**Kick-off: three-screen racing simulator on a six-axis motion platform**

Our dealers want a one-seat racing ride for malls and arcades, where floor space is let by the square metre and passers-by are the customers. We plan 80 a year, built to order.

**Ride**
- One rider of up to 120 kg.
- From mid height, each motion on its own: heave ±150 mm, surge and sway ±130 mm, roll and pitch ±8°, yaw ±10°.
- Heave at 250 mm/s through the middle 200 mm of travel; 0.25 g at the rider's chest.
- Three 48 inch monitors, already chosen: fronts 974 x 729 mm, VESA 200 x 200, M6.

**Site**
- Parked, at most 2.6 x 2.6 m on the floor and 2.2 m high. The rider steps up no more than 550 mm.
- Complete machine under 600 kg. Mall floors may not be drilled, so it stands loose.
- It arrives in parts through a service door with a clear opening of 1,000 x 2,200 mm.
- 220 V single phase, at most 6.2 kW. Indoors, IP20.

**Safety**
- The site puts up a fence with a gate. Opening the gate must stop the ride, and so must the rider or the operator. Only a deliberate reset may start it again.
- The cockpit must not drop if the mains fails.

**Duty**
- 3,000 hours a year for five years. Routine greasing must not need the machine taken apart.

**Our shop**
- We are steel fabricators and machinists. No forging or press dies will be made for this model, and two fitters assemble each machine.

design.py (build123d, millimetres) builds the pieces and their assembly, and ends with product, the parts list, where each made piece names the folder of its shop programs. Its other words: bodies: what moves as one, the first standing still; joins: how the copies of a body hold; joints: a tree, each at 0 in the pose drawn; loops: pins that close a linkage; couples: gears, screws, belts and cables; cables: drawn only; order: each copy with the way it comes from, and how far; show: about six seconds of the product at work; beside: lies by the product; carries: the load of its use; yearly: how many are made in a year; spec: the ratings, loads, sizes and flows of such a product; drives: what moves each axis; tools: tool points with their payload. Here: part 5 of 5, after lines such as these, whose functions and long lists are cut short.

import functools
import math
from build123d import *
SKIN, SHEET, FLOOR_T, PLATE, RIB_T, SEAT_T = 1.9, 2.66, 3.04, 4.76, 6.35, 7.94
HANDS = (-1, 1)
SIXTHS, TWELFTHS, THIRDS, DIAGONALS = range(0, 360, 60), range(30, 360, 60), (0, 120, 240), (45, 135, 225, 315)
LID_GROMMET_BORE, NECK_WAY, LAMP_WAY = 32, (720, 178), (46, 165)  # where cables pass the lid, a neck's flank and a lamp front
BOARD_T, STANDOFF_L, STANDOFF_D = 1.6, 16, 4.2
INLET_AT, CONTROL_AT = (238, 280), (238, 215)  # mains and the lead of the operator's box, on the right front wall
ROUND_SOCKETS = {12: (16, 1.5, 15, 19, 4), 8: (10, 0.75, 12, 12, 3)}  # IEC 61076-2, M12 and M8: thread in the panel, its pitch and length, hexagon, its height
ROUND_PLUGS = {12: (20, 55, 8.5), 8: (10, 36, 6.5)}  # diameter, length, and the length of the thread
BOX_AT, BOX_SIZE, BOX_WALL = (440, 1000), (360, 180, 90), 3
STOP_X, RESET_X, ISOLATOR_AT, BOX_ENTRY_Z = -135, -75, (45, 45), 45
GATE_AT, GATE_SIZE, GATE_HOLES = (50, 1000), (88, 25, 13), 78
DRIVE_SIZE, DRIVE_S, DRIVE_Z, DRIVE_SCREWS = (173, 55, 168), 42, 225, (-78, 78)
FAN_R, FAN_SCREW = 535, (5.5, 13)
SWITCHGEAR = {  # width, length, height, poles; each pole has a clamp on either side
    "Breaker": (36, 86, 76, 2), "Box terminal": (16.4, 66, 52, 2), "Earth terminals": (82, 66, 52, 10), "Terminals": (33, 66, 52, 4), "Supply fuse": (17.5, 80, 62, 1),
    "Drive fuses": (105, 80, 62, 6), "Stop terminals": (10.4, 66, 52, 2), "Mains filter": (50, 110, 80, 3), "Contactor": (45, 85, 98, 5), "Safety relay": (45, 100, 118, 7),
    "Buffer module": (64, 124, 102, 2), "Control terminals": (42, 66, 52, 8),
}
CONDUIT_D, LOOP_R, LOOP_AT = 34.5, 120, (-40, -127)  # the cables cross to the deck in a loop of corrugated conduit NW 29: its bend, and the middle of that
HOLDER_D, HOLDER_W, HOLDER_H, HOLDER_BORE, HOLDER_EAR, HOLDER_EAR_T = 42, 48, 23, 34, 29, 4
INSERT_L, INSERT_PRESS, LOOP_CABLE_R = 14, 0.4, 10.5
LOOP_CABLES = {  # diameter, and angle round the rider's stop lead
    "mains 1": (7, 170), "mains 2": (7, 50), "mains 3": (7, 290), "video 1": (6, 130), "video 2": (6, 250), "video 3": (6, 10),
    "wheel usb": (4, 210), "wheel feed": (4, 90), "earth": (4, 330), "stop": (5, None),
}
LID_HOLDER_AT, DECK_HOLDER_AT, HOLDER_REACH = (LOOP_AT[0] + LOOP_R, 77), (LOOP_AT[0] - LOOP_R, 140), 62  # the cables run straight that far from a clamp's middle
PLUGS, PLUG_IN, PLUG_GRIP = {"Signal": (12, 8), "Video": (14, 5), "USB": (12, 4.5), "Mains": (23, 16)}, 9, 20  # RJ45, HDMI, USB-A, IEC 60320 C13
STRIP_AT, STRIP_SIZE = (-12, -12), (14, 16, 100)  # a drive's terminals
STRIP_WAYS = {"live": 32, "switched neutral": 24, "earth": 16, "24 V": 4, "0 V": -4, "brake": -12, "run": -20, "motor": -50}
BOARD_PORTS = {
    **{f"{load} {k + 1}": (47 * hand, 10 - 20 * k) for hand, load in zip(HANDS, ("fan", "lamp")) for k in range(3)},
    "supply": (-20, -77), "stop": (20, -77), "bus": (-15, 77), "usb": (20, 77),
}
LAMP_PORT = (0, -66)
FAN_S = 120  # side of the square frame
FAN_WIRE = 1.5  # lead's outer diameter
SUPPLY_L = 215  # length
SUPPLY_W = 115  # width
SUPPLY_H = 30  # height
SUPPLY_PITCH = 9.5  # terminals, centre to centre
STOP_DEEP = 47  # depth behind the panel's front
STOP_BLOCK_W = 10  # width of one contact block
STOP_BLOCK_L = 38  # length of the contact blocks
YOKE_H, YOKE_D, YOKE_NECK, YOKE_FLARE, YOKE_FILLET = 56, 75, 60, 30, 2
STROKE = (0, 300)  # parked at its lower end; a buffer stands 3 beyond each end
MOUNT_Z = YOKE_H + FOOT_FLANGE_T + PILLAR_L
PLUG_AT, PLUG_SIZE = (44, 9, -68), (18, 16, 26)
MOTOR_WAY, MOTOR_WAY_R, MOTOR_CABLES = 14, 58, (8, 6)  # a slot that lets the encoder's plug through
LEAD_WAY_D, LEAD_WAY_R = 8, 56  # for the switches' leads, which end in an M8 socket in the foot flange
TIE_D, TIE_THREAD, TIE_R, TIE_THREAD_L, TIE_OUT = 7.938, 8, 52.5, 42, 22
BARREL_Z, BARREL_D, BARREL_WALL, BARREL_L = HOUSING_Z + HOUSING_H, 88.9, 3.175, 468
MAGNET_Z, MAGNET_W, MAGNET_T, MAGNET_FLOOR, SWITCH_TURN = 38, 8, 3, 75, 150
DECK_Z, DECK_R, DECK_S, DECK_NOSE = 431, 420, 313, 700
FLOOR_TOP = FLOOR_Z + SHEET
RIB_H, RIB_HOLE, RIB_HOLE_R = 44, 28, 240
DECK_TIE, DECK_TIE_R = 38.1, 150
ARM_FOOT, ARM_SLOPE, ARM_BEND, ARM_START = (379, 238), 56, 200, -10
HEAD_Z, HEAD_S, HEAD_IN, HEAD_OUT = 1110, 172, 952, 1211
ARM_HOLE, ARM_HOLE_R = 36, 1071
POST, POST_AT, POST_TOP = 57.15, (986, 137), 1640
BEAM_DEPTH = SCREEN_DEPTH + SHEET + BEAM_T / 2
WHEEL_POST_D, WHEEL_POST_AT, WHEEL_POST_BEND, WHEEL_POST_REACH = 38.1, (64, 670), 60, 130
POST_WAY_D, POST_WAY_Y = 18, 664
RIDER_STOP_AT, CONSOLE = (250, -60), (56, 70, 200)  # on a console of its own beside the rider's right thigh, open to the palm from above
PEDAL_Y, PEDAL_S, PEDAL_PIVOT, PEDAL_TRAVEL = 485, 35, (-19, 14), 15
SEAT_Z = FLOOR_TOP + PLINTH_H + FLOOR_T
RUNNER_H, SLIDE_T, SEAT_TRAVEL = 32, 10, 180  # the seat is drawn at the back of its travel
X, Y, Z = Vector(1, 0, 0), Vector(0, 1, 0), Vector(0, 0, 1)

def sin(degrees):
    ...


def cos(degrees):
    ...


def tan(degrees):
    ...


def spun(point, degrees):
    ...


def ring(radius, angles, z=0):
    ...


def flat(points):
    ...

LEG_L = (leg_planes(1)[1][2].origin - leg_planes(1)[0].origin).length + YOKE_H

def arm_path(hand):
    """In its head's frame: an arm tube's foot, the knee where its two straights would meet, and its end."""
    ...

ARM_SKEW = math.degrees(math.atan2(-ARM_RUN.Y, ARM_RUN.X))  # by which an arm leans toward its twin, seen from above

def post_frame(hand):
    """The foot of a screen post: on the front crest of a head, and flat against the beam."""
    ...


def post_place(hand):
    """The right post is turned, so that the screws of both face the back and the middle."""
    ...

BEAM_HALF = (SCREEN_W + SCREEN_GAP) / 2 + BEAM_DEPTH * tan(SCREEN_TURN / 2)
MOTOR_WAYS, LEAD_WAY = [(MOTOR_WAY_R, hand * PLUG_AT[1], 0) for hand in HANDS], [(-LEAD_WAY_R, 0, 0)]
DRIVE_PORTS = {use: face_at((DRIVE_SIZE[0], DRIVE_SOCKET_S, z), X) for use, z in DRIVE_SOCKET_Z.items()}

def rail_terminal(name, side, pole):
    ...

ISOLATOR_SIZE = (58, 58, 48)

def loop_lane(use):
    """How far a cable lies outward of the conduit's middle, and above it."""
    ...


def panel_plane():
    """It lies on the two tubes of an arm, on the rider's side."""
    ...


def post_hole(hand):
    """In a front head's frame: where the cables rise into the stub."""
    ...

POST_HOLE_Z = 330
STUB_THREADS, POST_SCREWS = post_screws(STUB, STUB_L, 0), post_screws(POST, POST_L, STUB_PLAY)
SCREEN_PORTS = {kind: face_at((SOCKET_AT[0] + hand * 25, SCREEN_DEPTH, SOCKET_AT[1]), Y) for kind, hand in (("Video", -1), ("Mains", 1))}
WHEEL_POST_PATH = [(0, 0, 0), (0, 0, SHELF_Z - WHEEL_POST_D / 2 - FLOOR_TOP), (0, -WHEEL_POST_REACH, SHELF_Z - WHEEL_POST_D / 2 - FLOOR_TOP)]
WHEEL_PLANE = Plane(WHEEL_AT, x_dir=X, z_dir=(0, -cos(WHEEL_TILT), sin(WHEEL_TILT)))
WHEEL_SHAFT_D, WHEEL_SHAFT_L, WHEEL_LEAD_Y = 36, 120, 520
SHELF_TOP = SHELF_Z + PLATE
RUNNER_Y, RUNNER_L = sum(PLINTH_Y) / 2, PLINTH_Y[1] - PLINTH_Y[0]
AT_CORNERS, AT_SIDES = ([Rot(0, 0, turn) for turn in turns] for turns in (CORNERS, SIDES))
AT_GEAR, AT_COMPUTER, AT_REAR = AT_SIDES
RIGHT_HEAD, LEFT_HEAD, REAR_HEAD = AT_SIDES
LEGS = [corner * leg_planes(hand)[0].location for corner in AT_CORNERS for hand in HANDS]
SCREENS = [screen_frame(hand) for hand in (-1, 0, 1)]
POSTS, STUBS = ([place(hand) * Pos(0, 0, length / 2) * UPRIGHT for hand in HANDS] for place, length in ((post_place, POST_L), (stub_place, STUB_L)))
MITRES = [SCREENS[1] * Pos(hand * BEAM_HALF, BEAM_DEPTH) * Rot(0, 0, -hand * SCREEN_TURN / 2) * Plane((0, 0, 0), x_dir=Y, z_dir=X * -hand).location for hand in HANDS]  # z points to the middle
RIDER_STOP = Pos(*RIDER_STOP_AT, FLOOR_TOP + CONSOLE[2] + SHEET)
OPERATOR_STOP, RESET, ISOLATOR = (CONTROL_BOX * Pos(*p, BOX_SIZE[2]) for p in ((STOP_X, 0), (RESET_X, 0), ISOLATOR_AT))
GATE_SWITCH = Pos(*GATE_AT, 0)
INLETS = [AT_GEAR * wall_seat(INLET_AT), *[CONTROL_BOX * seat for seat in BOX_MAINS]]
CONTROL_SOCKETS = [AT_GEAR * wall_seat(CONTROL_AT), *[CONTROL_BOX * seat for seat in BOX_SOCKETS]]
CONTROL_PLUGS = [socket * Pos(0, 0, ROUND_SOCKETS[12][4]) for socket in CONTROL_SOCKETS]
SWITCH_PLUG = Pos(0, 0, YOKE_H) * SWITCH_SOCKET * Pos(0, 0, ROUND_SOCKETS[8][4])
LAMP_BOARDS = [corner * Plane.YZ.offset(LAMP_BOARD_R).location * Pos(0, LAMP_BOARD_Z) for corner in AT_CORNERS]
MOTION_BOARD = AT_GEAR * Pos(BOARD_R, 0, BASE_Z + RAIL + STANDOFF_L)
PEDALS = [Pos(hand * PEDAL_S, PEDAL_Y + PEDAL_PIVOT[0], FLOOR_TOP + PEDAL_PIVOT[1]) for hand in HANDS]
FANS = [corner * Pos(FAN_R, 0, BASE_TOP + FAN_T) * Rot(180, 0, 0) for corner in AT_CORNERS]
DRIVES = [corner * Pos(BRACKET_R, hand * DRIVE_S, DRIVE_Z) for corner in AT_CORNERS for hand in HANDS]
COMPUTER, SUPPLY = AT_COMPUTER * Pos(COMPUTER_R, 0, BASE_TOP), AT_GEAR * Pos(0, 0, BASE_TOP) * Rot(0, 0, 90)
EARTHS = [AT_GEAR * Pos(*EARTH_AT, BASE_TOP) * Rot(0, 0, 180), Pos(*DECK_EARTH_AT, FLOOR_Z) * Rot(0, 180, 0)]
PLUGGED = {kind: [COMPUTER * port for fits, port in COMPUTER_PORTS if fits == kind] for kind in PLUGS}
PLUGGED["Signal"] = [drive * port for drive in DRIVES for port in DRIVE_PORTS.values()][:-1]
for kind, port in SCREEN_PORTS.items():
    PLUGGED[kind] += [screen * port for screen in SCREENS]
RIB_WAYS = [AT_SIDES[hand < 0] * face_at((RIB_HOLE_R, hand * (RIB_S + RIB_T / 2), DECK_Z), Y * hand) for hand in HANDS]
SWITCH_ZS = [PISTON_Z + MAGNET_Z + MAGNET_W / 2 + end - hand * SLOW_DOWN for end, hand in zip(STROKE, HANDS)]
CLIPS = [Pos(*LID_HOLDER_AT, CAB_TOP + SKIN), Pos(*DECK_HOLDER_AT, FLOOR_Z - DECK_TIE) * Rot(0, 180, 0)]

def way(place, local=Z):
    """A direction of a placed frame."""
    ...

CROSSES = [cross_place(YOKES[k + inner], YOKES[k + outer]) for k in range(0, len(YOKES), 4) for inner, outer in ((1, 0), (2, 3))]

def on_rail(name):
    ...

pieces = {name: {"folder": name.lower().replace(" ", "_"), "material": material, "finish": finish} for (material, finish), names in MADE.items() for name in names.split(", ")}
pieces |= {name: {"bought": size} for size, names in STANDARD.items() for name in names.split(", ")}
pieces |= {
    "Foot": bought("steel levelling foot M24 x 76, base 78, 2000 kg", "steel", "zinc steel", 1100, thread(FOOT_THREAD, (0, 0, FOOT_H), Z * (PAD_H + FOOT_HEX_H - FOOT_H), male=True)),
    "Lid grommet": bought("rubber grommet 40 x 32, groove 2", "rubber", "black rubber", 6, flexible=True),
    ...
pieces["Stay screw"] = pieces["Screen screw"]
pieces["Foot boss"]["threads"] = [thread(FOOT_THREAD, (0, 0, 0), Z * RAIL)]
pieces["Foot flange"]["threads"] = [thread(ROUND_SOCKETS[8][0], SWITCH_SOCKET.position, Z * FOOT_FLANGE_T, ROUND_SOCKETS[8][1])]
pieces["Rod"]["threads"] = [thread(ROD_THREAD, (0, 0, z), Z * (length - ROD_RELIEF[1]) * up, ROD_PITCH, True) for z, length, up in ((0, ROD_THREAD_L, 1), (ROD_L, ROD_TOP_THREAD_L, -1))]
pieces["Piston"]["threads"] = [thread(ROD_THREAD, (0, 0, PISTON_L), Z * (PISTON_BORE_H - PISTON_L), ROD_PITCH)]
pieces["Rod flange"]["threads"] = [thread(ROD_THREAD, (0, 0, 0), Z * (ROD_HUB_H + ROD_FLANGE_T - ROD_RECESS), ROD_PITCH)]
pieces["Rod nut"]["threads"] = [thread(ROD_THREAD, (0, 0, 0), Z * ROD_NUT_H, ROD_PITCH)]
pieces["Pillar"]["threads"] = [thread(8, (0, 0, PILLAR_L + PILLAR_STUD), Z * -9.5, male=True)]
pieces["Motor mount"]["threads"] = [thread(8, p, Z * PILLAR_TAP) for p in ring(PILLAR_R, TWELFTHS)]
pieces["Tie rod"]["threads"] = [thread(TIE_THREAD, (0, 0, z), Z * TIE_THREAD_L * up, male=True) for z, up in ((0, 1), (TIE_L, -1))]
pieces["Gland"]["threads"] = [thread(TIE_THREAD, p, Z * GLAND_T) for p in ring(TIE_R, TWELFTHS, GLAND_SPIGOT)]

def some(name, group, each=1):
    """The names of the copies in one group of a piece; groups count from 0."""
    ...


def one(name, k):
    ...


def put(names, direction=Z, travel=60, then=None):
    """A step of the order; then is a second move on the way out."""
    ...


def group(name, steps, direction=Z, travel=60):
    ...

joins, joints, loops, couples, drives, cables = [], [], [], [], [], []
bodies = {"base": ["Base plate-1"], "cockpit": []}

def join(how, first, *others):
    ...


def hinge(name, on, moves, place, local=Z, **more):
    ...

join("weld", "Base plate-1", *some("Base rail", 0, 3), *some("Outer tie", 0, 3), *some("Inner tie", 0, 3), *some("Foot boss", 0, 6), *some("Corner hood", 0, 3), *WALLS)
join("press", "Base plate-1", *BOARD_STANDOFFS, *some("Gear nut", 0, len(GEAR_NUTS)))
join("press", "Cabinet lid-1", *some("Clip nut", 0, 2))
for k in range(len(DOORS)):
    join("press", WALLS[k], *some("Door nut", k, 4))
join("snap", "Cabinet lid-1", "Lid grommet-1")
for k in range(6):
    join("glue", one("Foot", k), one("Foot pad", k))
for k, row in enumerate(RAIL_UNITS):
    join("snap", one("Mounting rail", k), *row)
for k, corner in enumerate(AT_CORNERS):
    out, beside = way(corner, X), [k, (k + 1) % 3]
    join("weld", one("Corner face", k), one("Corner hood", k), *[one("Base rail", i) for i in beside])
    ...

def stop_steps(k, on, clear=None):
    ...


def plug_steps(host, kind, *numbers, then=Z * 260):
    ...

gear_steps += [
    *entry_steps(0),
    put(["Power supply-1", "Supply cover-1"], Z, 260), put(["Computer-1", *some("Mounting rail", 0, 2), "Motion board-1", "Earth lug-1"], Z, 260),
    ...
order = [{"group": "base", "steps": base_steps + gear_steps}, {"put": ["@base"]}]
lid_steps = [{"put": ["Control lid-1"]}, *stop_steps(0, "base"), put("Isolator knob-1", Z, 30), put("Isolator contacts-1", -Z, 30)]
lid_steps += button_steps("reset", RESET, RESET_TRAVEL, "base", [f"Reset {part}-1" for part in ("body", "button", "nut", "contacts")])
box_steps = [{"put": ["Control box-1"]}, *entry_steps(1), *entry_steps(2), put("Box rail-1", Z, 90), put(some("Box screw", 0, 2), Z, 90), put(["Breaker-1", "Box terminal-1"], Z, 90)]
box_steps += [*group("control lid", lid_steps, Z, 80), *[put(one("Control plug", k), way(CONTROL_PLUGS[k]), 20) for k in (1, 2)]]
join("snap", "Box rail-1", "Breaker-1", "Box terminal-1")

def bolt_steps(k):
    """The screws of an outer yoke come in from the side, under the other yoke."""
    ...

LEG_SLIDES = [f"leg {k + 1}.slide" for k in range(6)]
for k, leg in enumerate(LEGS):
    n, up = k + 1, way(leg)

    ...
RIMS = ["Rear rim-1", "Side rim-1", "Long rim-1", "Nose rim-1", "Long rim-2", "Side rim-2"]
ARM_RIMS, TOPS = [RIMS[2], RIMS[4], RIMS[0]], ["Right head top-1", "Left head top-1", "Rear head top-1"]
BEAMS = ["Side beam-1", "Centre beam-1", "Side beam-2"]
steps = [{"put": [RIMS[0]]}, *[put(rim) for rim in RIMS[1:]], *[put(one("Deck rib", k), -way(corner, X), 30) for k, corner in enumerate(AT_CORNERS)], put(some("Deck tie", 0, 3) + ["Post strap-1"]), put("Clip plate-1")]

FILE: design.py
# Each arm's foot is welded to the rim, to the floor round it, and down both sides to a rib and a gusset, so that its seams are stronger than its tube
for k, side in enumerate(AT_SIDES):
    steps.append(put(some("Arm gusset", k, 2), -way(side, X), 30))
    for name, hand, rib in (("Left arm", 1, k), ("Right arm", -1, (k - 1) % 3)):
        gusset = some("Arm gusset", k, 2)[hand > 0]
        steps.append(put(one(name, k), way(side * Rot(0, 0, -hand * ARM_SKEW), Vector(-sin(ARM_SLOPE), 0, cos(ARM_SLOPE))), 80))
        join("weld", one(name, k), one("Deck rib", rib), gusset, "Deck floor-1")
        join("weld", gusset, ARM_RIMS[k], "Deck floor-1")
steps += group("floor", [{"put": ["Deck floor-1"]}, put("Earth nut-1", Z, 15)], Z, 720)
join("press", "Deck floor-1", "Earth nut-1")
join("weld", "Post strap-1", "Deck floor-1", "Long rim-1", "Long rim-2")
join("weld", "Deck tie-2", "Clip plate-1")
for k, rim in enumerate(RIMS):
    join("weld", rim, RIMS[k - 1], "Deck floor-1")
for k, side in enumerate(AT_SIDES):
    out, arms, ribs = way(side, X), [one("Left arm", k), one("Right arm", k)], [one("Deck rib", k), one("Deck rib", (k - 1) % 3)]
    for holder in (ARM_RIMS[k], one("Deck tie", k)):
        join("weld", holder, *ribs)
    join("weld", "Deck floor-1", ribs[0], one("Deck tie", k))
    for holder in (ARM_RIMS[k], one("Arm panel", k), one("Head plate", k), one("Head keel", k), TOPS[k], one("Head end", k)):
        join("weld", holder, *arms)
    for shell in (one("Head keel", k), TOPS[k]):
        join("weld", shell, one("Head plate", k), one("Head end", k))
    join("weld", one("Head end", k), one("Head cap", k))
    steps += [put(one("Arm panel", k), way(side * panel_plane().location), 30), put(one("Head plate", k), out, 280), put(one("Head keel", k), -Z, 140), put(one("Head end", k), out, 30), put(TOPS[k]), put(one("Head cap", k), out, 30)]
steps += [put(some("Post stub", 0, 2)), put(some("Wheel post", 0, 2) + ["Plinth-1", "Stop console-1"]), put("Wheel shelf-1"), put(some("Head grommet", 0, 2), Z, 140)]
join("weld", "Deck floor-1", "Plinth-1", "Stop console-1", *some("Wheel post", 0, 2))
join("weld", "Wheel shelf-1", *some("Wheel post", 0, 2))


def carrier_steps(k, *flanges):
    """A beam with the carrier of its screen, and the flanges on its mitres."""
    front, plates = -way(SCREENS[k], Y), [one("Beam flange", i) for i in flanges]
    join("weld", one("Screen carrier", k), BEAMS[k], *some("Carrier bar", k, 2))
    join("weld", BEAMS[k], *plates)
    return [{"put": [BEAMS[k]]}, put(plates, Z, 100), put(one("Screen carrier", k), front, 30), put(some("Carrier bar", k, 2), front, 40)]


# The three units of the screens' frame are welded and coated apart. The seats of their screws are masked, so that they stay earthed
for k, hand in enumerate(HANDS):
    post, bar, back = one("Screen post", k), one("Carrier bar", 6 + k), way(SCREENS[2 * k], Y)
    join("weld", one("Post stub", k), TOPS[1 - k])  # in a bevel, and dressed flush for the post
    join("weld", post, BEAMS[2 * k])
    join("weld", bar, BEAMS[2 * k], one("Screen carrier", 2 * k))
    join("press", post, one("Post plug", k))
    steps += group(f"side frame {k + 1}", [*carrier_steps(2 * k, 2 * k), put([post, bar], back, 40)], Z, 140)
    steps += [put(screw, way(POSTS[k] * seat), 20) for screw, seat in zip(some("Post screw", k, 4), POST_SCREWS)]
join("weld", "Stay-1", "Stay foot-1", BEAMS[1])
join("weld", "Stay foot-1", *some("Stay lug", 0, 2))
steps += group("centre frame", [*carrier_steps(1, 1, 3), put("Stay-1", -Z), put("Stay foot-1", -Z), put(some("Stay lug", 0, 2), -Z, 20)], Z, 140)
steps += [put(some(name, k, 2), way(mitre) * out, 30) for k, mitre in enumerate(MITRES) for name, out in (("Beam screw", 1), ("Beam nut", -1))]
steps.append(put(some("Stay screw", 0, 2), -Z, 30))
bodies["seat"] = ["Seat-1", *some("Seat slide", 0, 2), "Belt buckle-1", "Belt reel-1", *some("Belt bolt", 0, 2)]
seat_steps = [{"put": ["Seat-1", *some("Seat slide", 0, 2), *some("Seat runner", 0, 2)]}]
seat_steps += [put(name, X * hand, 30) for k, (hand, end) in enumerate(zip(HANDS, ("Belt buckle-1", "Belt reel-1"))) for name in (end, one("Belt bolt", k))]
steps += [
    put(some("Post plug", 0, 2), Z, 30), *stop_steps(1, "cockpit", X * -60), *group("seat", seat_steps, Z, 30), put(some("Seat screw", 0, 4), -Z, 140),
    put(["Pedal base-1", *some("Pedal", 0, 2)], -Y, 290, Z * 1600), put(some("Pedal screw", 0, 4), -Z, 30), *[put(name, -Z) for name in ("Earth lug-2", "Lock washer-2", "Earth screw-2")],
    put(["Wheel base-1", "Wheel-1"], Z, 30), *[put(some(name, 0, 2), -Z, 50, Y * -250) for name in ("Wheel clamp", "Wheel screw")],
]
steps += [put("Stay plug-1", -Y, 20), put(some("Floor grommet", 0, 3), -Z, 20), put(["Cable clip-2", "Clip insert-2"], -Z, 20), put(some("Clip screw", 1, 2), -Z, 40)]
for k, hand in enumerate(HANDS):
    steps += [*[put(plug, Z * end, 20) for plug, end in zip(some("Bar plug", k, 2), HANDS)], put(one("Rib grommet", k), way(RIB_WAYS[k]), 20)]
    join("press", one("Carrier bar", 6 + k), *some("Bar plug", k, 2))
    join("snap", "Deck rib-1", one("Rib grommet", k))
    join("snap", TOPS[1 - k], one("Head grommet", k))
    join("snap", one("Screen post", k), one("Post grommet", k))
    steps.append(put(one("Post grommet", k), way(post_place(hand), Y), 20))
join("snap", "Deck floor-1", *some("Floor grommet", 0, 3))
join("press", "Stay foot-1", "Stay plug-1")
join("glue", "Screen-2", *some("Gap strip", 0, 2))
for k in (1, 0, 2):
    steps += [put([one("Screen", k), one("Screen glass", k)], -way(SCREENS[k], Y), 80), put(some("Screen screw", k, 4), way(SCREENS[k], Y), 20)]
    steps += [step for kind, first in (("Video", 3), ("Mains", 1)) for step in plug_steps(one("Screen", k), kind, first + k, then=way(SCREENS[k], Y) * 60)]
    steps += [put(strip, X * hand, 20) for strip, hand in zip(some("Gap strip", 0, 2), HANDS) if k == 1]


def put_in(steps):
    """The copies that these steps put, with those in their groups."""
    return [name for step in steps for name in step.get("put") or put_in(step["steps"]) if not name.startswith("@")]


MOVING = [*bodies["seat"], "Wheel-1", "Pedal-1", "Pedal-2", "Stop head-2"]
bodies["cockpit"] += [name for name in put_in(steps) if name not in MOVING]
order += group("cockpit", steps, Z, 120) + [step for k in range(6) for step in bolt_steps(4 * k + 3)]
order += [*group("operator's box", box_steps, Z, 120), put(["Gate switch-1", "Gate magnet-1"], Z, 30), put("Control plug-1", way(CONTROL_PLUGS[0]), 20)]

bodies |= {"wheel": ["Wheel-1"], "brake pedal": ["Pedal-1"], "throttle pedal": ["Pedal-2"]}
# Slid forward, the seat brings the backrest to 680 from the wheel. The latch is inside the runners, and its lever isn't drawn
joints.append({"name": "seat", "type": "slide", "on": "cockpit", "moves": "seat", "at": [0, RUNNER_Y, SEAT_Z + RUNNER_H], "axis": list(Y), "range": [0, SEAT_TRAVEL], "holds_by": ["Seat slide-1", "Seat runner-1"]})
hinge("steering", "cockpit", "wheel", WHEEL_PLANE.location, range=[-450, 450])
drives.append({"joint": "steering", "by": ["Wheel base-1", "Wheel-1"], "rated": 2.2, "peak": 2.2, "speed": 900})
for k, name in enumerate(("brake", "throttle")):  # a spring inside the unit returns each pedal
    hinge(name, "cockpit", name + " pedal", PEDALS[k], -X, range=[0, PEDAL_TRAVEL], holds_by=[one("Pedal", k), "Pedal base-1"])

# The electrics
# 220 V, 32 A from the wall, on 6 mm2: isolator and residual current breaker C32 in the operator's box, floor lead, filter, and the blocks for live and neutral. Nothing branches off before those.
#   Switched, live and neutral, through two contactors in series, and a 10 A fuse for each: six servo drives, 5.1 A rated and 15 A peak to each motor, on 1.5 mm2.
#   Unswitched, behind a 10 A fuse: computer 450 W, three screens of 110 W, and the 24 V supply.
#   The earth passes a terminal in the operator's box to the cabinet's earth block, and goes from there to every mains unit, to 0 V, and to a screw of its own on base and deck.
# 24 V, 8.8 A from that supply, of which 7.2 A are drawn; the buffer module holds that for 0.8 s:
#   Unswitched: safety relay and contactor coils 0.5 A, the drives' control circuits 6 x 0.25 A, motion board 0.1 A, and through it three fans of 0.16 A and three lamps of 0.06 A.
#   Through an instant contact of the safety relay: the steering wheel's motor, 2 A.
#   Through the third pole of both contactors: the brakes, 6 x 0.4 A. Each drive switches its own motor's brake, opens it only once it has torque, and sets it only at rest.
# Stop, of category 1: the operator's stop, the gate switch and the rider's stop lie in series in both channels of the safety relay.
#   At once, its three instant contacts take the run signal from the drives' quick-stop inputs, tell the motion board, and cut the wheel's motor. A drive's fault stops the others likewise, by CAN.
#   Each drive slows its leg at 0.8 m/s2 (0.31 s and 39 mm from full speed), sets its brake, and holds torque until that has closed.
#   With legs running opposite ways that is 0.28 g at the rider's chest, and the floor's reaction stays 200 inside the feet in the workspace, 50 at any mix of strokes.
#   After 0.5 s, the relay's two delayed contacts drop the contactors, which cuts the drives' mains and the brakes' feed whatever the drives do.
#   If the mains fails, the buffer module's contact opens the run line: the drives make the same ramp on their DC links, while it keeps the brakes open.
#   Nothing restarts until all are released and the reset button is pressed; that lies in series with both contactors' mirror contacts, so a welded one blocks it.
# Ends of the stroke: each drive stops at them by its absolute encoder, and a switch 45 mm before each brings it down to 25 mm/s on the same ramp.
# Signals: computer to motion board and to the wheel by USB, and to the screens by HDMI; pedals to the wheel; board to the six drives by CAN, in a chain;
#   each encoder and each pair of switches to the plug of its drive.
# The fans draw air up through the base plate and out of the right door, which takes 750 W away at about 11 K.
# Every wire on the rails has a clamp to itself. A sheathed lead is drawn down to the clamp of its first core, and the edge strip in the arms' cable holes is left out
BEND = 3.4  # of a cable, in diameters
LOOM_R, LOOM_Z, LANES = 110, 330, 8
TAG_R = 6  # of the solder tags behind a control socket
SHORT_WIRE, SHORT_WIRE_Z = 150, 255  # wires between near terminals pass lower, just over the switchgear
SHEATH_IN, CORE_R, BRANCH_Z = 15, 3.5, (290, 270, 245)  # how far a mains lead's sheath passes its gland, and where its cores lie in it; where other leads' cores branch off
HEAVY, LIGHT, FINE = 4, 3, 2  # wires of 6, 1.5 and 0.75 mm2
LIVE, NEUTRAL, EARTH, SIGNAL = "brown plastic", "blue plastic", "#8db600 plastic", "grey plastic"


def cable(d, *stretches, finish="black rubber", loop=()):
    """A stretch is a body and the corners that the cable runs through on it. Each corner is rounded; those in loop follow the conduit."""
    path = [(body, point) for body, *points in stretches for point in points]
    runs = [(b - a).normalized() for (_, a), (_, b) in zip(path, path[1:])]
    through = [(*path[0], runs[0])]
    for (body, corner), before, after in zip(path[1:], runs, runs[1:]):
        back = math.dist(*loop) / 2 - 5 if corner in loop else max(BEND * d * tan(before.get_angle(after) / 2), 2)
        through += [(body, corner - before * back, before), (body, corner + after * back, after)]
    through.append((*path[-1], runs[-1]))
    cables.append({"d": d, "finish": finish, "through": [[body, list(point), list(run)] for body, point, run in through]})


def at(place, *points, shift=(0, 0, 0)):
    return [(place * Pos(Vector(point) + Vector(shift))).position for point in points]


def terminal(place, point=(0, 0, PLUG_GRIP), facing=Z, straight=30):
    """Where a cable ends."""
    return at(place, point, Vector(point) + facing * straight)


def riser(end, z):
    return [*(end[:1] if end[1].Z > end[0].Z + 1 else end), Vector(end[1].X, end[1].Y, z)]


def wire(d, start, end, finish="black rubber"):
    """Between two terminals in the cabinet: up, round its middle if they are far apart, and down."""
    lane, turn = len(cables) % LANES, math.degrees(math.atan2(start[1].cross(end[1]).Z, start[1].X * end[1].X + start[1].Y * end[1].Y))
    near = abs(turn) <= 45 and math.dist(*flat((start[1], end[1]))) < SHORT_WIRE
    z = max(start[0].Z + 7 * d + 20, end[0].Z + 7 * d + 20, SHORT_WIRE_Z + 2 * lane) if near else LOOM_Z + 2 * lane
    middle = [spun(Vector(start[1].X, start[1].Y, 0).normalized() * (LOOM_R + 9 * lane), turn * part) + Z * z for part in (0.25, 0.75) if abs(turn) > 45]
    cable(d, ("base", *riser(start, z), *middle, *riser(end, z)[::-1]), finish=finish)


def gear(name, side, pole, k=0):
    return terminal(on_rail(name)[k], rail_terminal(name, side, pole), straight=BEND * HEAVY + 1)


# Each bridged block is one potential, and hands out each of its clamps once
BLOCKS = {"Terminals": ("live", "neutral", "fused", "switched neutral"), "Earth terminals": ("earth",), "Control terminals": ("24 V", "0 V", "brake", "run")}
FREE_CLAMPS = {use: [gear(name, side, pole, k) for pole in range(SWITCHGEAR[name][3]) for side in HANDS[::-1]] for name, uses in BLOCKS.items() for k, use in enumerate(uses)}
COLOURS = {"live": LIVE, "fused": LIVE, "neutral": NEUTRAL, "switched neutral": NEUTRAL, "earth": EARTH}
CONTACTOR_POLES = ("live", "neutral", "brake", "mirror", "coil")
RELAY_TERMINALS = {
    1: ("24 V", "0 V", "channel 1 out", "channel 1 in", "channel 2 out", "channel 2 in", "reset out"),
    -1: ("coil 1", "coil 2", "run", "wheel", "board 1", "board 2", "reset in"),
}
SOCKET_TAGS = ("channel 1 out", "channel 1 back", "channel 2 out", "channel 2 back", "reset out", "reset back")


def clamp(use):
    return FREE_CLAMPS[use].pop(0)


def tap(use, d, end):
    """A wire from a block."""
    wire(d, clamp(use), end, COLOURS.get(use, SIGNAL))


def branch(start, d, end, finish=SIGNAL):
    """A further core of the sheathed lead that comes down to start."""
    sheath, knee, over = BRANCH_Z
    cable(d, ("base", riser(start, sheath)[-1], riser(start, knee)[-1], *riser(end, over)[::-1]), finish=finish)


def mains_lead():
    """The fused clamp of a three-core lead, whose other cores are drawn to neutral and earth."""
    start = clamp("fused")
    for use in ("neutral", "earth"):
        branch(start, LIGHT, clamp(use), COLOURS[use])
    return start


def contactor(k, side, use):
    return gear("Contactor", side, CONTACTOR_POLES.index(use), k)


def relay(use):
    side = 1 if use in RELAY_TERMINALS[1] else -1
    return gear("Safety relay", side, RELAY_TERMINALS[side].index(use))

def board(use, pin=0):
    """A plug of the motion board, or its left or right pin."""
    x, y = BOARD_PORTS[use]
    return terminal(MOTION_BOARD, (x + 2.54 * pin, y, BOARD_T))


def supply(pole):
    return terminal(SUPPLY, (SUPPLY_L / 2 + 1, 3 + (pole + 0.5) * SUPPLY_PITCH - SUPPLY_W / 2, SUPPLY_H / 2), X)


def strip(k, use):
    return terminal(DRIVES[k], (DRIVE_SIZE[0] + STRIP_SIZE[0], STRIP_AT[0], STRIP_WAYS[use]), X, 30 - STRIP_WAYS[use] / 2)


def drive_plug(k, use):
    return terminal(DRIVES[k] * DRIVE_PORTS[use], straight=25)


def button_terminal(place, side=1, block=1):
    return terminal(place, (block * STOP_BLOCK_W / 2, side * (STOP_BLOCK_L / 2 - 5), -STOP_DEEP), -Z, 20)


def socket_tag(k, use):
    """On the back of a control socket."""
    pin = SOCKET_TAGS.index(use)
    return terminal(CONTROL_SOCKETS[k], spun((TAG_R, 0, -ROUND_SOCKETS[12][2]), SIXTHS[pin]), -Z, 8 + 2 * pin)


def plug_terminal(place, size, straight):
    return terminal(place, (0, 0, ROUND_PLUGS[size][1] - ROUND_PLUGS[size][2]), Z, straight)


def lug(k):
    return terminal(EARTHS[k], (22, 0, 3.2), X)


def sheath_end(k, core=None):
    """Inside a mains gland: the middle of the lead, or its live, neutral or earth core, counted from 0."""
    return terminal(INLETS[k], spun((0 if core is None else CORE_R, 0, -SHEATH_IN), THIRDS[core or 0]), -Z, 25)


def isolator(side, pole):
    return terminal(ISOLATOR, (side * ISOLATOR_SIZE[0] / 2, 20 * pole - 10, BOX_ENTRY_Z - BOX_SIZE[2]), X * side, 25 if side > 0 else 40 + 8 * pole)


def direct(d, start, end, finish, via=()):
    cable(d, ("base", *start, *via, *end[::-1]), finish=finish)


def on_floor(d, *points):
    return [Vector(x, y, d / 2) for x, y, _ in points]


# The leads on the floor: from the wall, to the cabinet for mains and stop, and to the gate switch
inlet_s = INLET_AT[0]
cable(14, ("base", sheath_end(1)[0], *at(INLETS[1], (0, 0, 60)), *on_floor(14, *at(INLETS[1], (0, 0, 130), (0, 0, 180)))))
cable(14, ("base", sheath_end(2)[0], *at(INLETS[2], (0, 0, 90)), *on_floor(14, *at(AT_GEAR, (930, inlet_s + 40, 0), (740, inlet_s, 0))), *at(AT_GEAR, (600, *INLET_AT)), sheath_end(0)[0]))
cable(6.5, ("base", *plug_terminal(CONTROL_PLUGS[1], 12, 25), *on_floor(6.5, *at(CONTROL_PLUGS[1], (0, 0, 130)), *at(AT_GEAR, (780, inlet_s + 70, 0), (700, inlet_s + 30, 0))), *plug_terminal(CONTROL_PLUGS[0], 12, 40)[::-1]))
direct(5, plug_terminal(CONTROL_PLUGS[2], 12, 25), terminal(GATE_SWITCH, (GATE_SIZE[0] / 2, 0, GATE_SIZE[2] / 2), X), "black rubber")

# In the operator's box
for pole, colour in enumerate((LIVE, NEUTRAL)):
    switched, fed, onward = isolator(-1, pole), gear("Breaker", -1, pole), gear("Breaker", 1, pole)
    direct(HEAVY, sheath_end(1, pole), isolator(1, pole), colour)
    direct(HEAVY, switched, fed, colour, [Vector(switched[1].X, fed[1].Y, fed[1].Z)])
    direct(HEAVY, onward, sheath_end(2, pole), colour, [onward[1] + X * 30])
for k, pole in ((1, 1), (2, 0)):
    end = gear("Box terminal", 1, pole)
    direct(HEAVY, sheath_end(k, 2), end, EARTH, [end[1] + X * 35])
for block, channel in zip(HANDS, ("channel 1", "channel 2")):  # through the stop and the gate switch, and back
    direct(FINE, socket_tag(1, f"{channel} out"), button_terminal(OPERATOR_STOP, -1, block), SIGNAL)
    direct(FINE, button_terminal(OPERATOR_STOP, 1, block), socket_tag(2, f"{channel} out"), SIGNAL)
    direct(FINE, socket_tag(2, f"{channel} back"), socket_tag(1, f"{channel} back"), SIGNAL)
for side, use in zip(HANDS, ("reset out", "reset back")):
    direct(FINE, socket_tag(1, use), button_terminal(RESET, side), SIGNAL)

# Mains in the cabinet
for core_number, (end, colour) in enumerate(((gear("Mains filter", 1, 0), LIVE), (gear("Mains filter", 1, 1), NEUTRAL), (clamp("earth"), EARTH))):
    direct(HEAVY, sheath_end(0, core_number), riser(end, INLET_AT[1] - 20), colour)
for end in (lug(0), gear("Mains filter", 1, 2)):
    tap("earth", HEAVY, end)
for pole, use in enumerate(("live", "neutral")):
    tap(use, HEAVY, gear("Mains filter", -1, pole))
    tap(use, HEAVY, contactor(0, 1, use))
    wire(HEAVY, contactor(0, -1, use), contactor(1, 1, use), COLOURS[use])
wire(HEAVY, contactor(1, -1, "live"), gear("Drive fuses", 1, 0), LIVE)
tap("switched neutral", HEAVY, contactor(1, -1, "neutral"))
tap("live", HEAVY, gear("Supply fuse", 1, 0))
tap("fused", LIGHT, gear("Supply fuse", -1, 0))
for pole, use in enumerate(("fused", "neutral", "earth")):
    tap(use, LIGHT, supply(pole))
computer_feed = mains_lead()
wire(7, computer_feed, terminal(PLUGGED["Mains"][0]))

# 24 V: the supply has three terminals for each pole, which go to the block, the buffer module and the board
for pole, (use, first) in enumerate((("0 V", 3), ("24 V", 6))):
    tap(use, LIGHT, supply(first))
    wire(LIGHT, supply(first + 1), gear("Buffer module", 1, pole), SIGNAL)
    wire(FINE, supply(first + 2), board("supply", HANDS[pole]), SIGNAL)
    tap(use, FINE, relay(use))
tap("earth", LIGHT, clamp("0 V"))
tap("24 V", LIGHT, contactor(0, 1, "brake"))
wire(LIGHT, contactor(0, -1, "brake"), contactor(1, 1, "brake"), SIGNAL)
tap("brake", LIGHT, contactor(1, -1, "brake"))

# The stop circuit. Each channel comes back from the operator's box to a terminal of its own, and goes on through the rider's stop to the relay
rider_feed, wheel_core = gear("Stop terminals", -1, 0), riser(relay("wheel"), BRANCH_Z[0])
wheel_feed = terminal(Pos(wheel_core[-1]), (0, 0, 0))  # where the sheath of the wheel's two cores begins
cable(FINE, ("base", *wheel_core), finish=SIGNAL)
branch(rider_feed, FINE, gear("Stop terminals", -1, 1))
branch(relay("wheel"), FINE, clamp("0 V"))
for k, n in enumerate((1, 2)):
    wire(FINE, relay(f"channel {n} out"), socket_tag(0, f"channel {n} out"), SIGNAL)
    wire(FINE, socket_tag(0, f"channel {n} back"), gear("Stop terminals", 1, k), SIGNAL)
    branch(rider_feed, FINE, relay(f"channel {n} in"))
    wire(FINE, relay(f"coil {n}"), contactor(k, 1, "coil"), SIGNAL)
    tap("0 V", FINE, contactor(k, -1, "coil"))
    wire(FINE, relay(f"board {n}"), board("stop", HANDS[k]), SIGNAL)
for start, end in (
    (relay("reset out"), socket_tag(0, "reset out")), (socket_tag(0, "reset back"), contactor(0, 1, "mirror")), (contactor(0, -1, "mirror"), contactor(1, 1, "mirror")),
    (contactor(1, -1, "mirror"), relay("reset in")), (relay("run"), gear("Buffer module", -1, 0)), (gear("Buffer module", -1, 1), clamp("run")),
):
    wire(FINE, start, end, SIGNAL)
wire(4, terminal(PLUGGED["USB"][0]), board("usb"), SIGNAL)
for k in range(3):
    wire(3, board(f"fan {k + 1}"), terminal(FANS[k], (0, -FAN_S / 2 - 12, FAN_WIRE / 2), -Y, 15))
    wire(3, board(f"lamp {k + 1}"), terminal(LAMP_BOARDS[k], (*LAMP_PORT, 0), -Z, 180))

for k, leg in enumerate(LEGS):
    corner, hand, barrel = AT_CORNERS[k // 2], HANDS[k % 2], f"barrel {k + 1}"
    wire(LIGHT, gear("Drive fuses", -1, k), strip(k, "live"), LIVE)
    for use in ("switched neutral", "earth", *BLOCKS["Control terminals"]):
        tap(use, LIGHT if use in COLOURS else FINE, strip(k, use))
    wire(5, drive_plug(k - 1, "bus out") if k else board("bus"), drive_plug(k, "bus in"), SIGNAL)
    # A loop under the lower joint takes up its swing. A tie behind the neck's grommet takes its pull, and isn't drawn
    inward = [(r, hand * s, z) for r, s, z in ((790, 190, 145), (745, 135, 188), (698, LAMP_WAY[0], LAMP_WAY[1] + 3), (FAN_R + FAN_S / 2, LAMP_WAY[0], LAMP_WAY[1] - 4))]
    for d, (x, y, _), lift, end in zip(MOTOR_CABLES, MOTOR_WAYS, (-4, 4), (strip(k, "motor"), drive_plug(k, "encoder"))):
        cable(d, (barrel, *at(leg, (x, y, MOUNT_Z + PLUG_AT[2] - PLUG_SIZE[2] / 2), (x, y, 20))), ("base", *at(corner, *inward, shift=Z * lift), *end[::-1]))
    for z, side in zip(SWITCH_ZS, HANDS):
        foot, (x, y, _) = spun((TIE_R - 4.5, 9, z - 11), SWITCH_TURN), ring(BARREL_D / 2 + 2, [180 + 2 * side])[0]
        socket_end = (-MOTOR_WAY_R, y, YOKE_H + ROUND_SOCKETS[8][2])
        cable(3, (barrel, *at(leg, foot, foot - Z * 8, (x, y, z - 34), (-LEAD_WAY_R, y, BARREL_Z + 8), (-LEAD_WAY_R, y, MOUNT_Z - 20), (-MOTOR_WAY_R, y, MOUNT_Z - 60), socket_end)))
    cable(4, (barrel, *plug_terminal(leg * SWITCH_PLUG, 8, 12)), ("base", *at(corner, *inward[1:], shift=(5, -5 * hand, 0)), *drive_plug(k, "switches")[::-1]))


def round_knee(start, knee, end, radius):
    """Two corners that keep a cable inside a tube's bend."""
    back, on = (Vector(start) - Vector(knee)).normalized(), (Vector(end) - Vector(knee)).normalized()
    angle = 180 - back.get_angle(on)
    return [Vector(knee) + run * radius * (tan(angle / 2) - tan(angle / 4)) for run in (back, on)]


def through_rib(hand):
    """In a front head's frame: from the conduit's end on the left, under the ties if need be, and through a deck rib."""
    return [(DECK_TIE_R + 40, 105, 404)] * (hand > 0) + [(RIB_HOLE_R, hand * 140, DECK_Z), (RIB_HOLE_R, hand * 242, DECK_Z)]


def to_screen(hand, screen, kind, shift):
    """Through a deck rib, up inside a front arm, round inside its head, and up the post."""
    foot, knee, end = arm_path(hand)
    mouth, post = foot + way(panel_plane().location) * 7 - (knee - foot).normalized() * 14, post_hole(hand)
    under = [*through_rib(hand), mouth]
    head = [(ARM_HOLE_R - 24, hand * HEAD_S, HEAD_Z), (1135, hand * 85, 1098), (1080, 0, 1060), (post[0], hand * 40, 1050), (*post[:2], 1120)]
    points = at(AT_SIDES[hand < 0], *under, *round_knee(foot, knee, end, ARM_BEND), *head, shift=shift)
    points += at(post_place(hand), (0, 0, POST_HOLE_Z), (0, POST + 10, POST_HOLE_Z), shift=shift)
    points += at(post_frame(hand), (-POST - 10, POST + 10, POST_HOLE_Z - 30), shift=shift) * (screen == 2)
    points += at(SCREENS[1], (hand * (BEAM_HALF + 40), BEAM_DEPTH + 90, -120), shift=shift) * (screen == 1)
    return points + terminal(SCREENS[screen] * SCREEN_PORTS[kind], straight=60)[::-1]


def to_wheel(shift):
    """Through the floor and the left wheel post, and up through the shelf."""
    post, (_, _, top) = Pos(-WHEEL_POST_AT[0], WHEEL_POST_AT[1], FLOOR_TOP), WHEEL_POST_PATH[1]
    inside = at(post, (0, POST_WAY_Y - WHEEL_POST_AT[1], -35), *round_knee(*WHEEL_POST_PATH, WHEEL_POST_BEND), (0, WHEEL_LEAD_Y - WHEEL_POST_AT[1], top), shift=shift)
    return inside + at(Pos(shift[0], WHEEL_LEAD_Y + shift[1], SHELF_TOP), (0, 0, -PLATE - WHEEL_POST_D / 2), (0, 0, 0))


# Ten cables rise through the lid and cross to the deck inside one loop of slit conduit, 800 long between its clamps, of which the worst mix of strokes needs 760.
# The loop lies on the plain lid, in its middle, where the deck never comes nearer than 46. Ties that hold the cables up under the deck aren't drawn
TRIO = [(0, -3.5, 3), (3.5, 2, -2), (-3.5, 2, -2)]
TO_WHEEL = [at(LEFT_HEAD, *through_rib(-1), shift=(0, 0, 7 * hand)) + to_wheel(TRIO[k]) for k, hand in enumerate(HANDS)]
TO_STOP = at(RIGHT_HEAD, through_rib(1)[0], (DECK_TIE_R + 50, 0, DECK_Z)) + at(Pos(*RIDER_STOP_AT, FLOOR_TOP), (0, 0, -30), (0, 0, CONSOLE[2] / 2)) + button_terminal(RIDER_STOP)[::-1]
RISING = {
    **{f"mains {k + 1}": (mains_lead(), to_screen(1 if k else -1, k, "Mains", TRIO[k])) for k in range(3)},
    **{f"video {k + 1}": (terminal(PLUGGED["Video"][k]), to_screen(1 if k == 2 else -1, k, "Video", TRIO[(k + 1) % 3])) for k in range(3)},
    "wheel usb": (terminal(PLUGGED["USB"][1]), TO_WHEEL[0]), "wheel feed": (wheel_feed, TO_WHEEL[1]), "stop": (rider_feed, TO_STOP),
    "earth": (clamp("earth"), [Vector(0, DECK_HOLDER_AT[1] + HOLDER_REACH, 404), Vector(0, 100, DECK_Z), *lug(1)[::-1]]),
}


def in_loop(reach, x=0, z=0):
    """The conduit's two legs, each from reach beyond its clamp's middle to its corner; x and z lead off the conduit's middle."""
    middles = [at(clip, (x, reach, HOLDER_H))[0] + Z * z for clip in CLIPS]
    return [(end, Vector(end.X, LOOP_AT[1] - LOOP_R - x, end.Z)) for end in middles]


for use, (start, onward) in RISING.items():
    x, z = loop_lane(use)
    (top, lying), (end, hanging) = in_loop(HOLDER_REACH, x, z)
    top += Y * (z + 2)
    cable(LOOP_CABLES[use][0], ("base", *riser(start, LOOM_Z - 20), Vector(top.X, top.Y, LOOM_Z - 20), top, lying), ("cockpit", hanging, end, *onward), loop=(lying, hanging))
(top, lying), (end, hanging) = in_loop(HOLDER_W / 2 - INSERT_L - 2)
cable(CONDUIT_D, ("base", top, lying), ("cockpit", hanging, end), finish="black plastic", loop=(lying, hanging))
cable(4, ("cockpit", *at(Pos(0, PEDAL_Y, FLOOR_TOP), (0, 0, 0), (0, 0, -35)), *to_wheel(TRIO[2])))


# The workspace. The motion board sends no pose whose shares of these limits, added as squares, pass 1; below mid height the limits shrink to nothing at the parked pose.
# Nor does it send one that would take a leg out of its stroke, which at mid height leaves 10 degrees or more of roll and pitch each way.
# In it the deck stays 45 from the cabinet and 70 from the legs. The board also holds the cockpit to 0.3 g at the rider's chest and to 60 degrees/s2,
# which keeps the floor's reaction 130 inside the loose feet and asks a friction of 0.21 of them
MID, MOST_SHIFT, MOST_TILT, MOST_YAW = 185, 150, 12, 12


def pose(heave, roll=0, pitch=0, yaw=0, surge=0, sway=0):
    """The six strokes that put the cockpit there; it turns about the rider's chest."""
    assert math.hypot(surge / MOST_SHIFT, sway / MOST_SHIFT, roll / MOST_TILT, pitch / MOST_TILT, yaw / MOST_YAW) <= min(1, heave / MID), "outside the workspace"
    chest = Pos(0, 0, 900)
    move = Pos(sway, surge, heave) * chest * Rot(pitch, roll, yaw) * chest.inverse()
    strokes = {name: round(((move * CROSSES[2 * k + 1]).position - LEGS[k].position).length - LEG_L, 1) for k, name in enumerate(LEG_SLIDES)}
    assert all(STROKE[0] <= stroke <= STROKE[1] for stroke in strokes.values()), "beyond a leg's stroke"
    return strokes


product = {
    "name": "Three-screen racing simulator on a six-axis motion platform",
    "yearly": 80,
    "pieces": pieces,
    "bodies": bodies,
    "joins": joins,
    "joints": joints,
    "loops": loops,
    "couples": couples,
    "drives": drives,
    "cables": cables,
    "tools": [{"on": "Seat-1", "at": [0, -250, 800], "payload_kg": 120}],
    "carries": [{"on": ["Seat-1"], "newtons": 1200}],
    "beside": ["Control box-1", "Gate switch-1"],
    "order": order,
    "show": [
        {"move": pose(MID, pitch=10, surge=-30) | {"throttle": PEDAL_TRAVEL}, "seconds": 1.5},
        {"move": pose(MID, pitch=-8, surge=30) | {"throttle": 0, "brake": PEDAL_TRAVEL}, "seconds": 1.4},
        {"move": pose(MID, roll=8) | {"brake": 0, "steering": 240}, "seconds": 1.1},
        {"move": pose(MID, roll=-4, yaw=5, sway=-30) | {"steering": -240}, "seconds": 1.2},
        {"move": pose(0) | {"steering": 0}, "seconds": 1.4},
    ],
    # The cockpit sweeps wide of the base, so in use the machine stands behind the site's fence, whose gate stops it
    "spec": {"size": [2200, 2200, 2000], "grams": 480000, "volts": 220, "watts": 6200, "ip": 20},
}
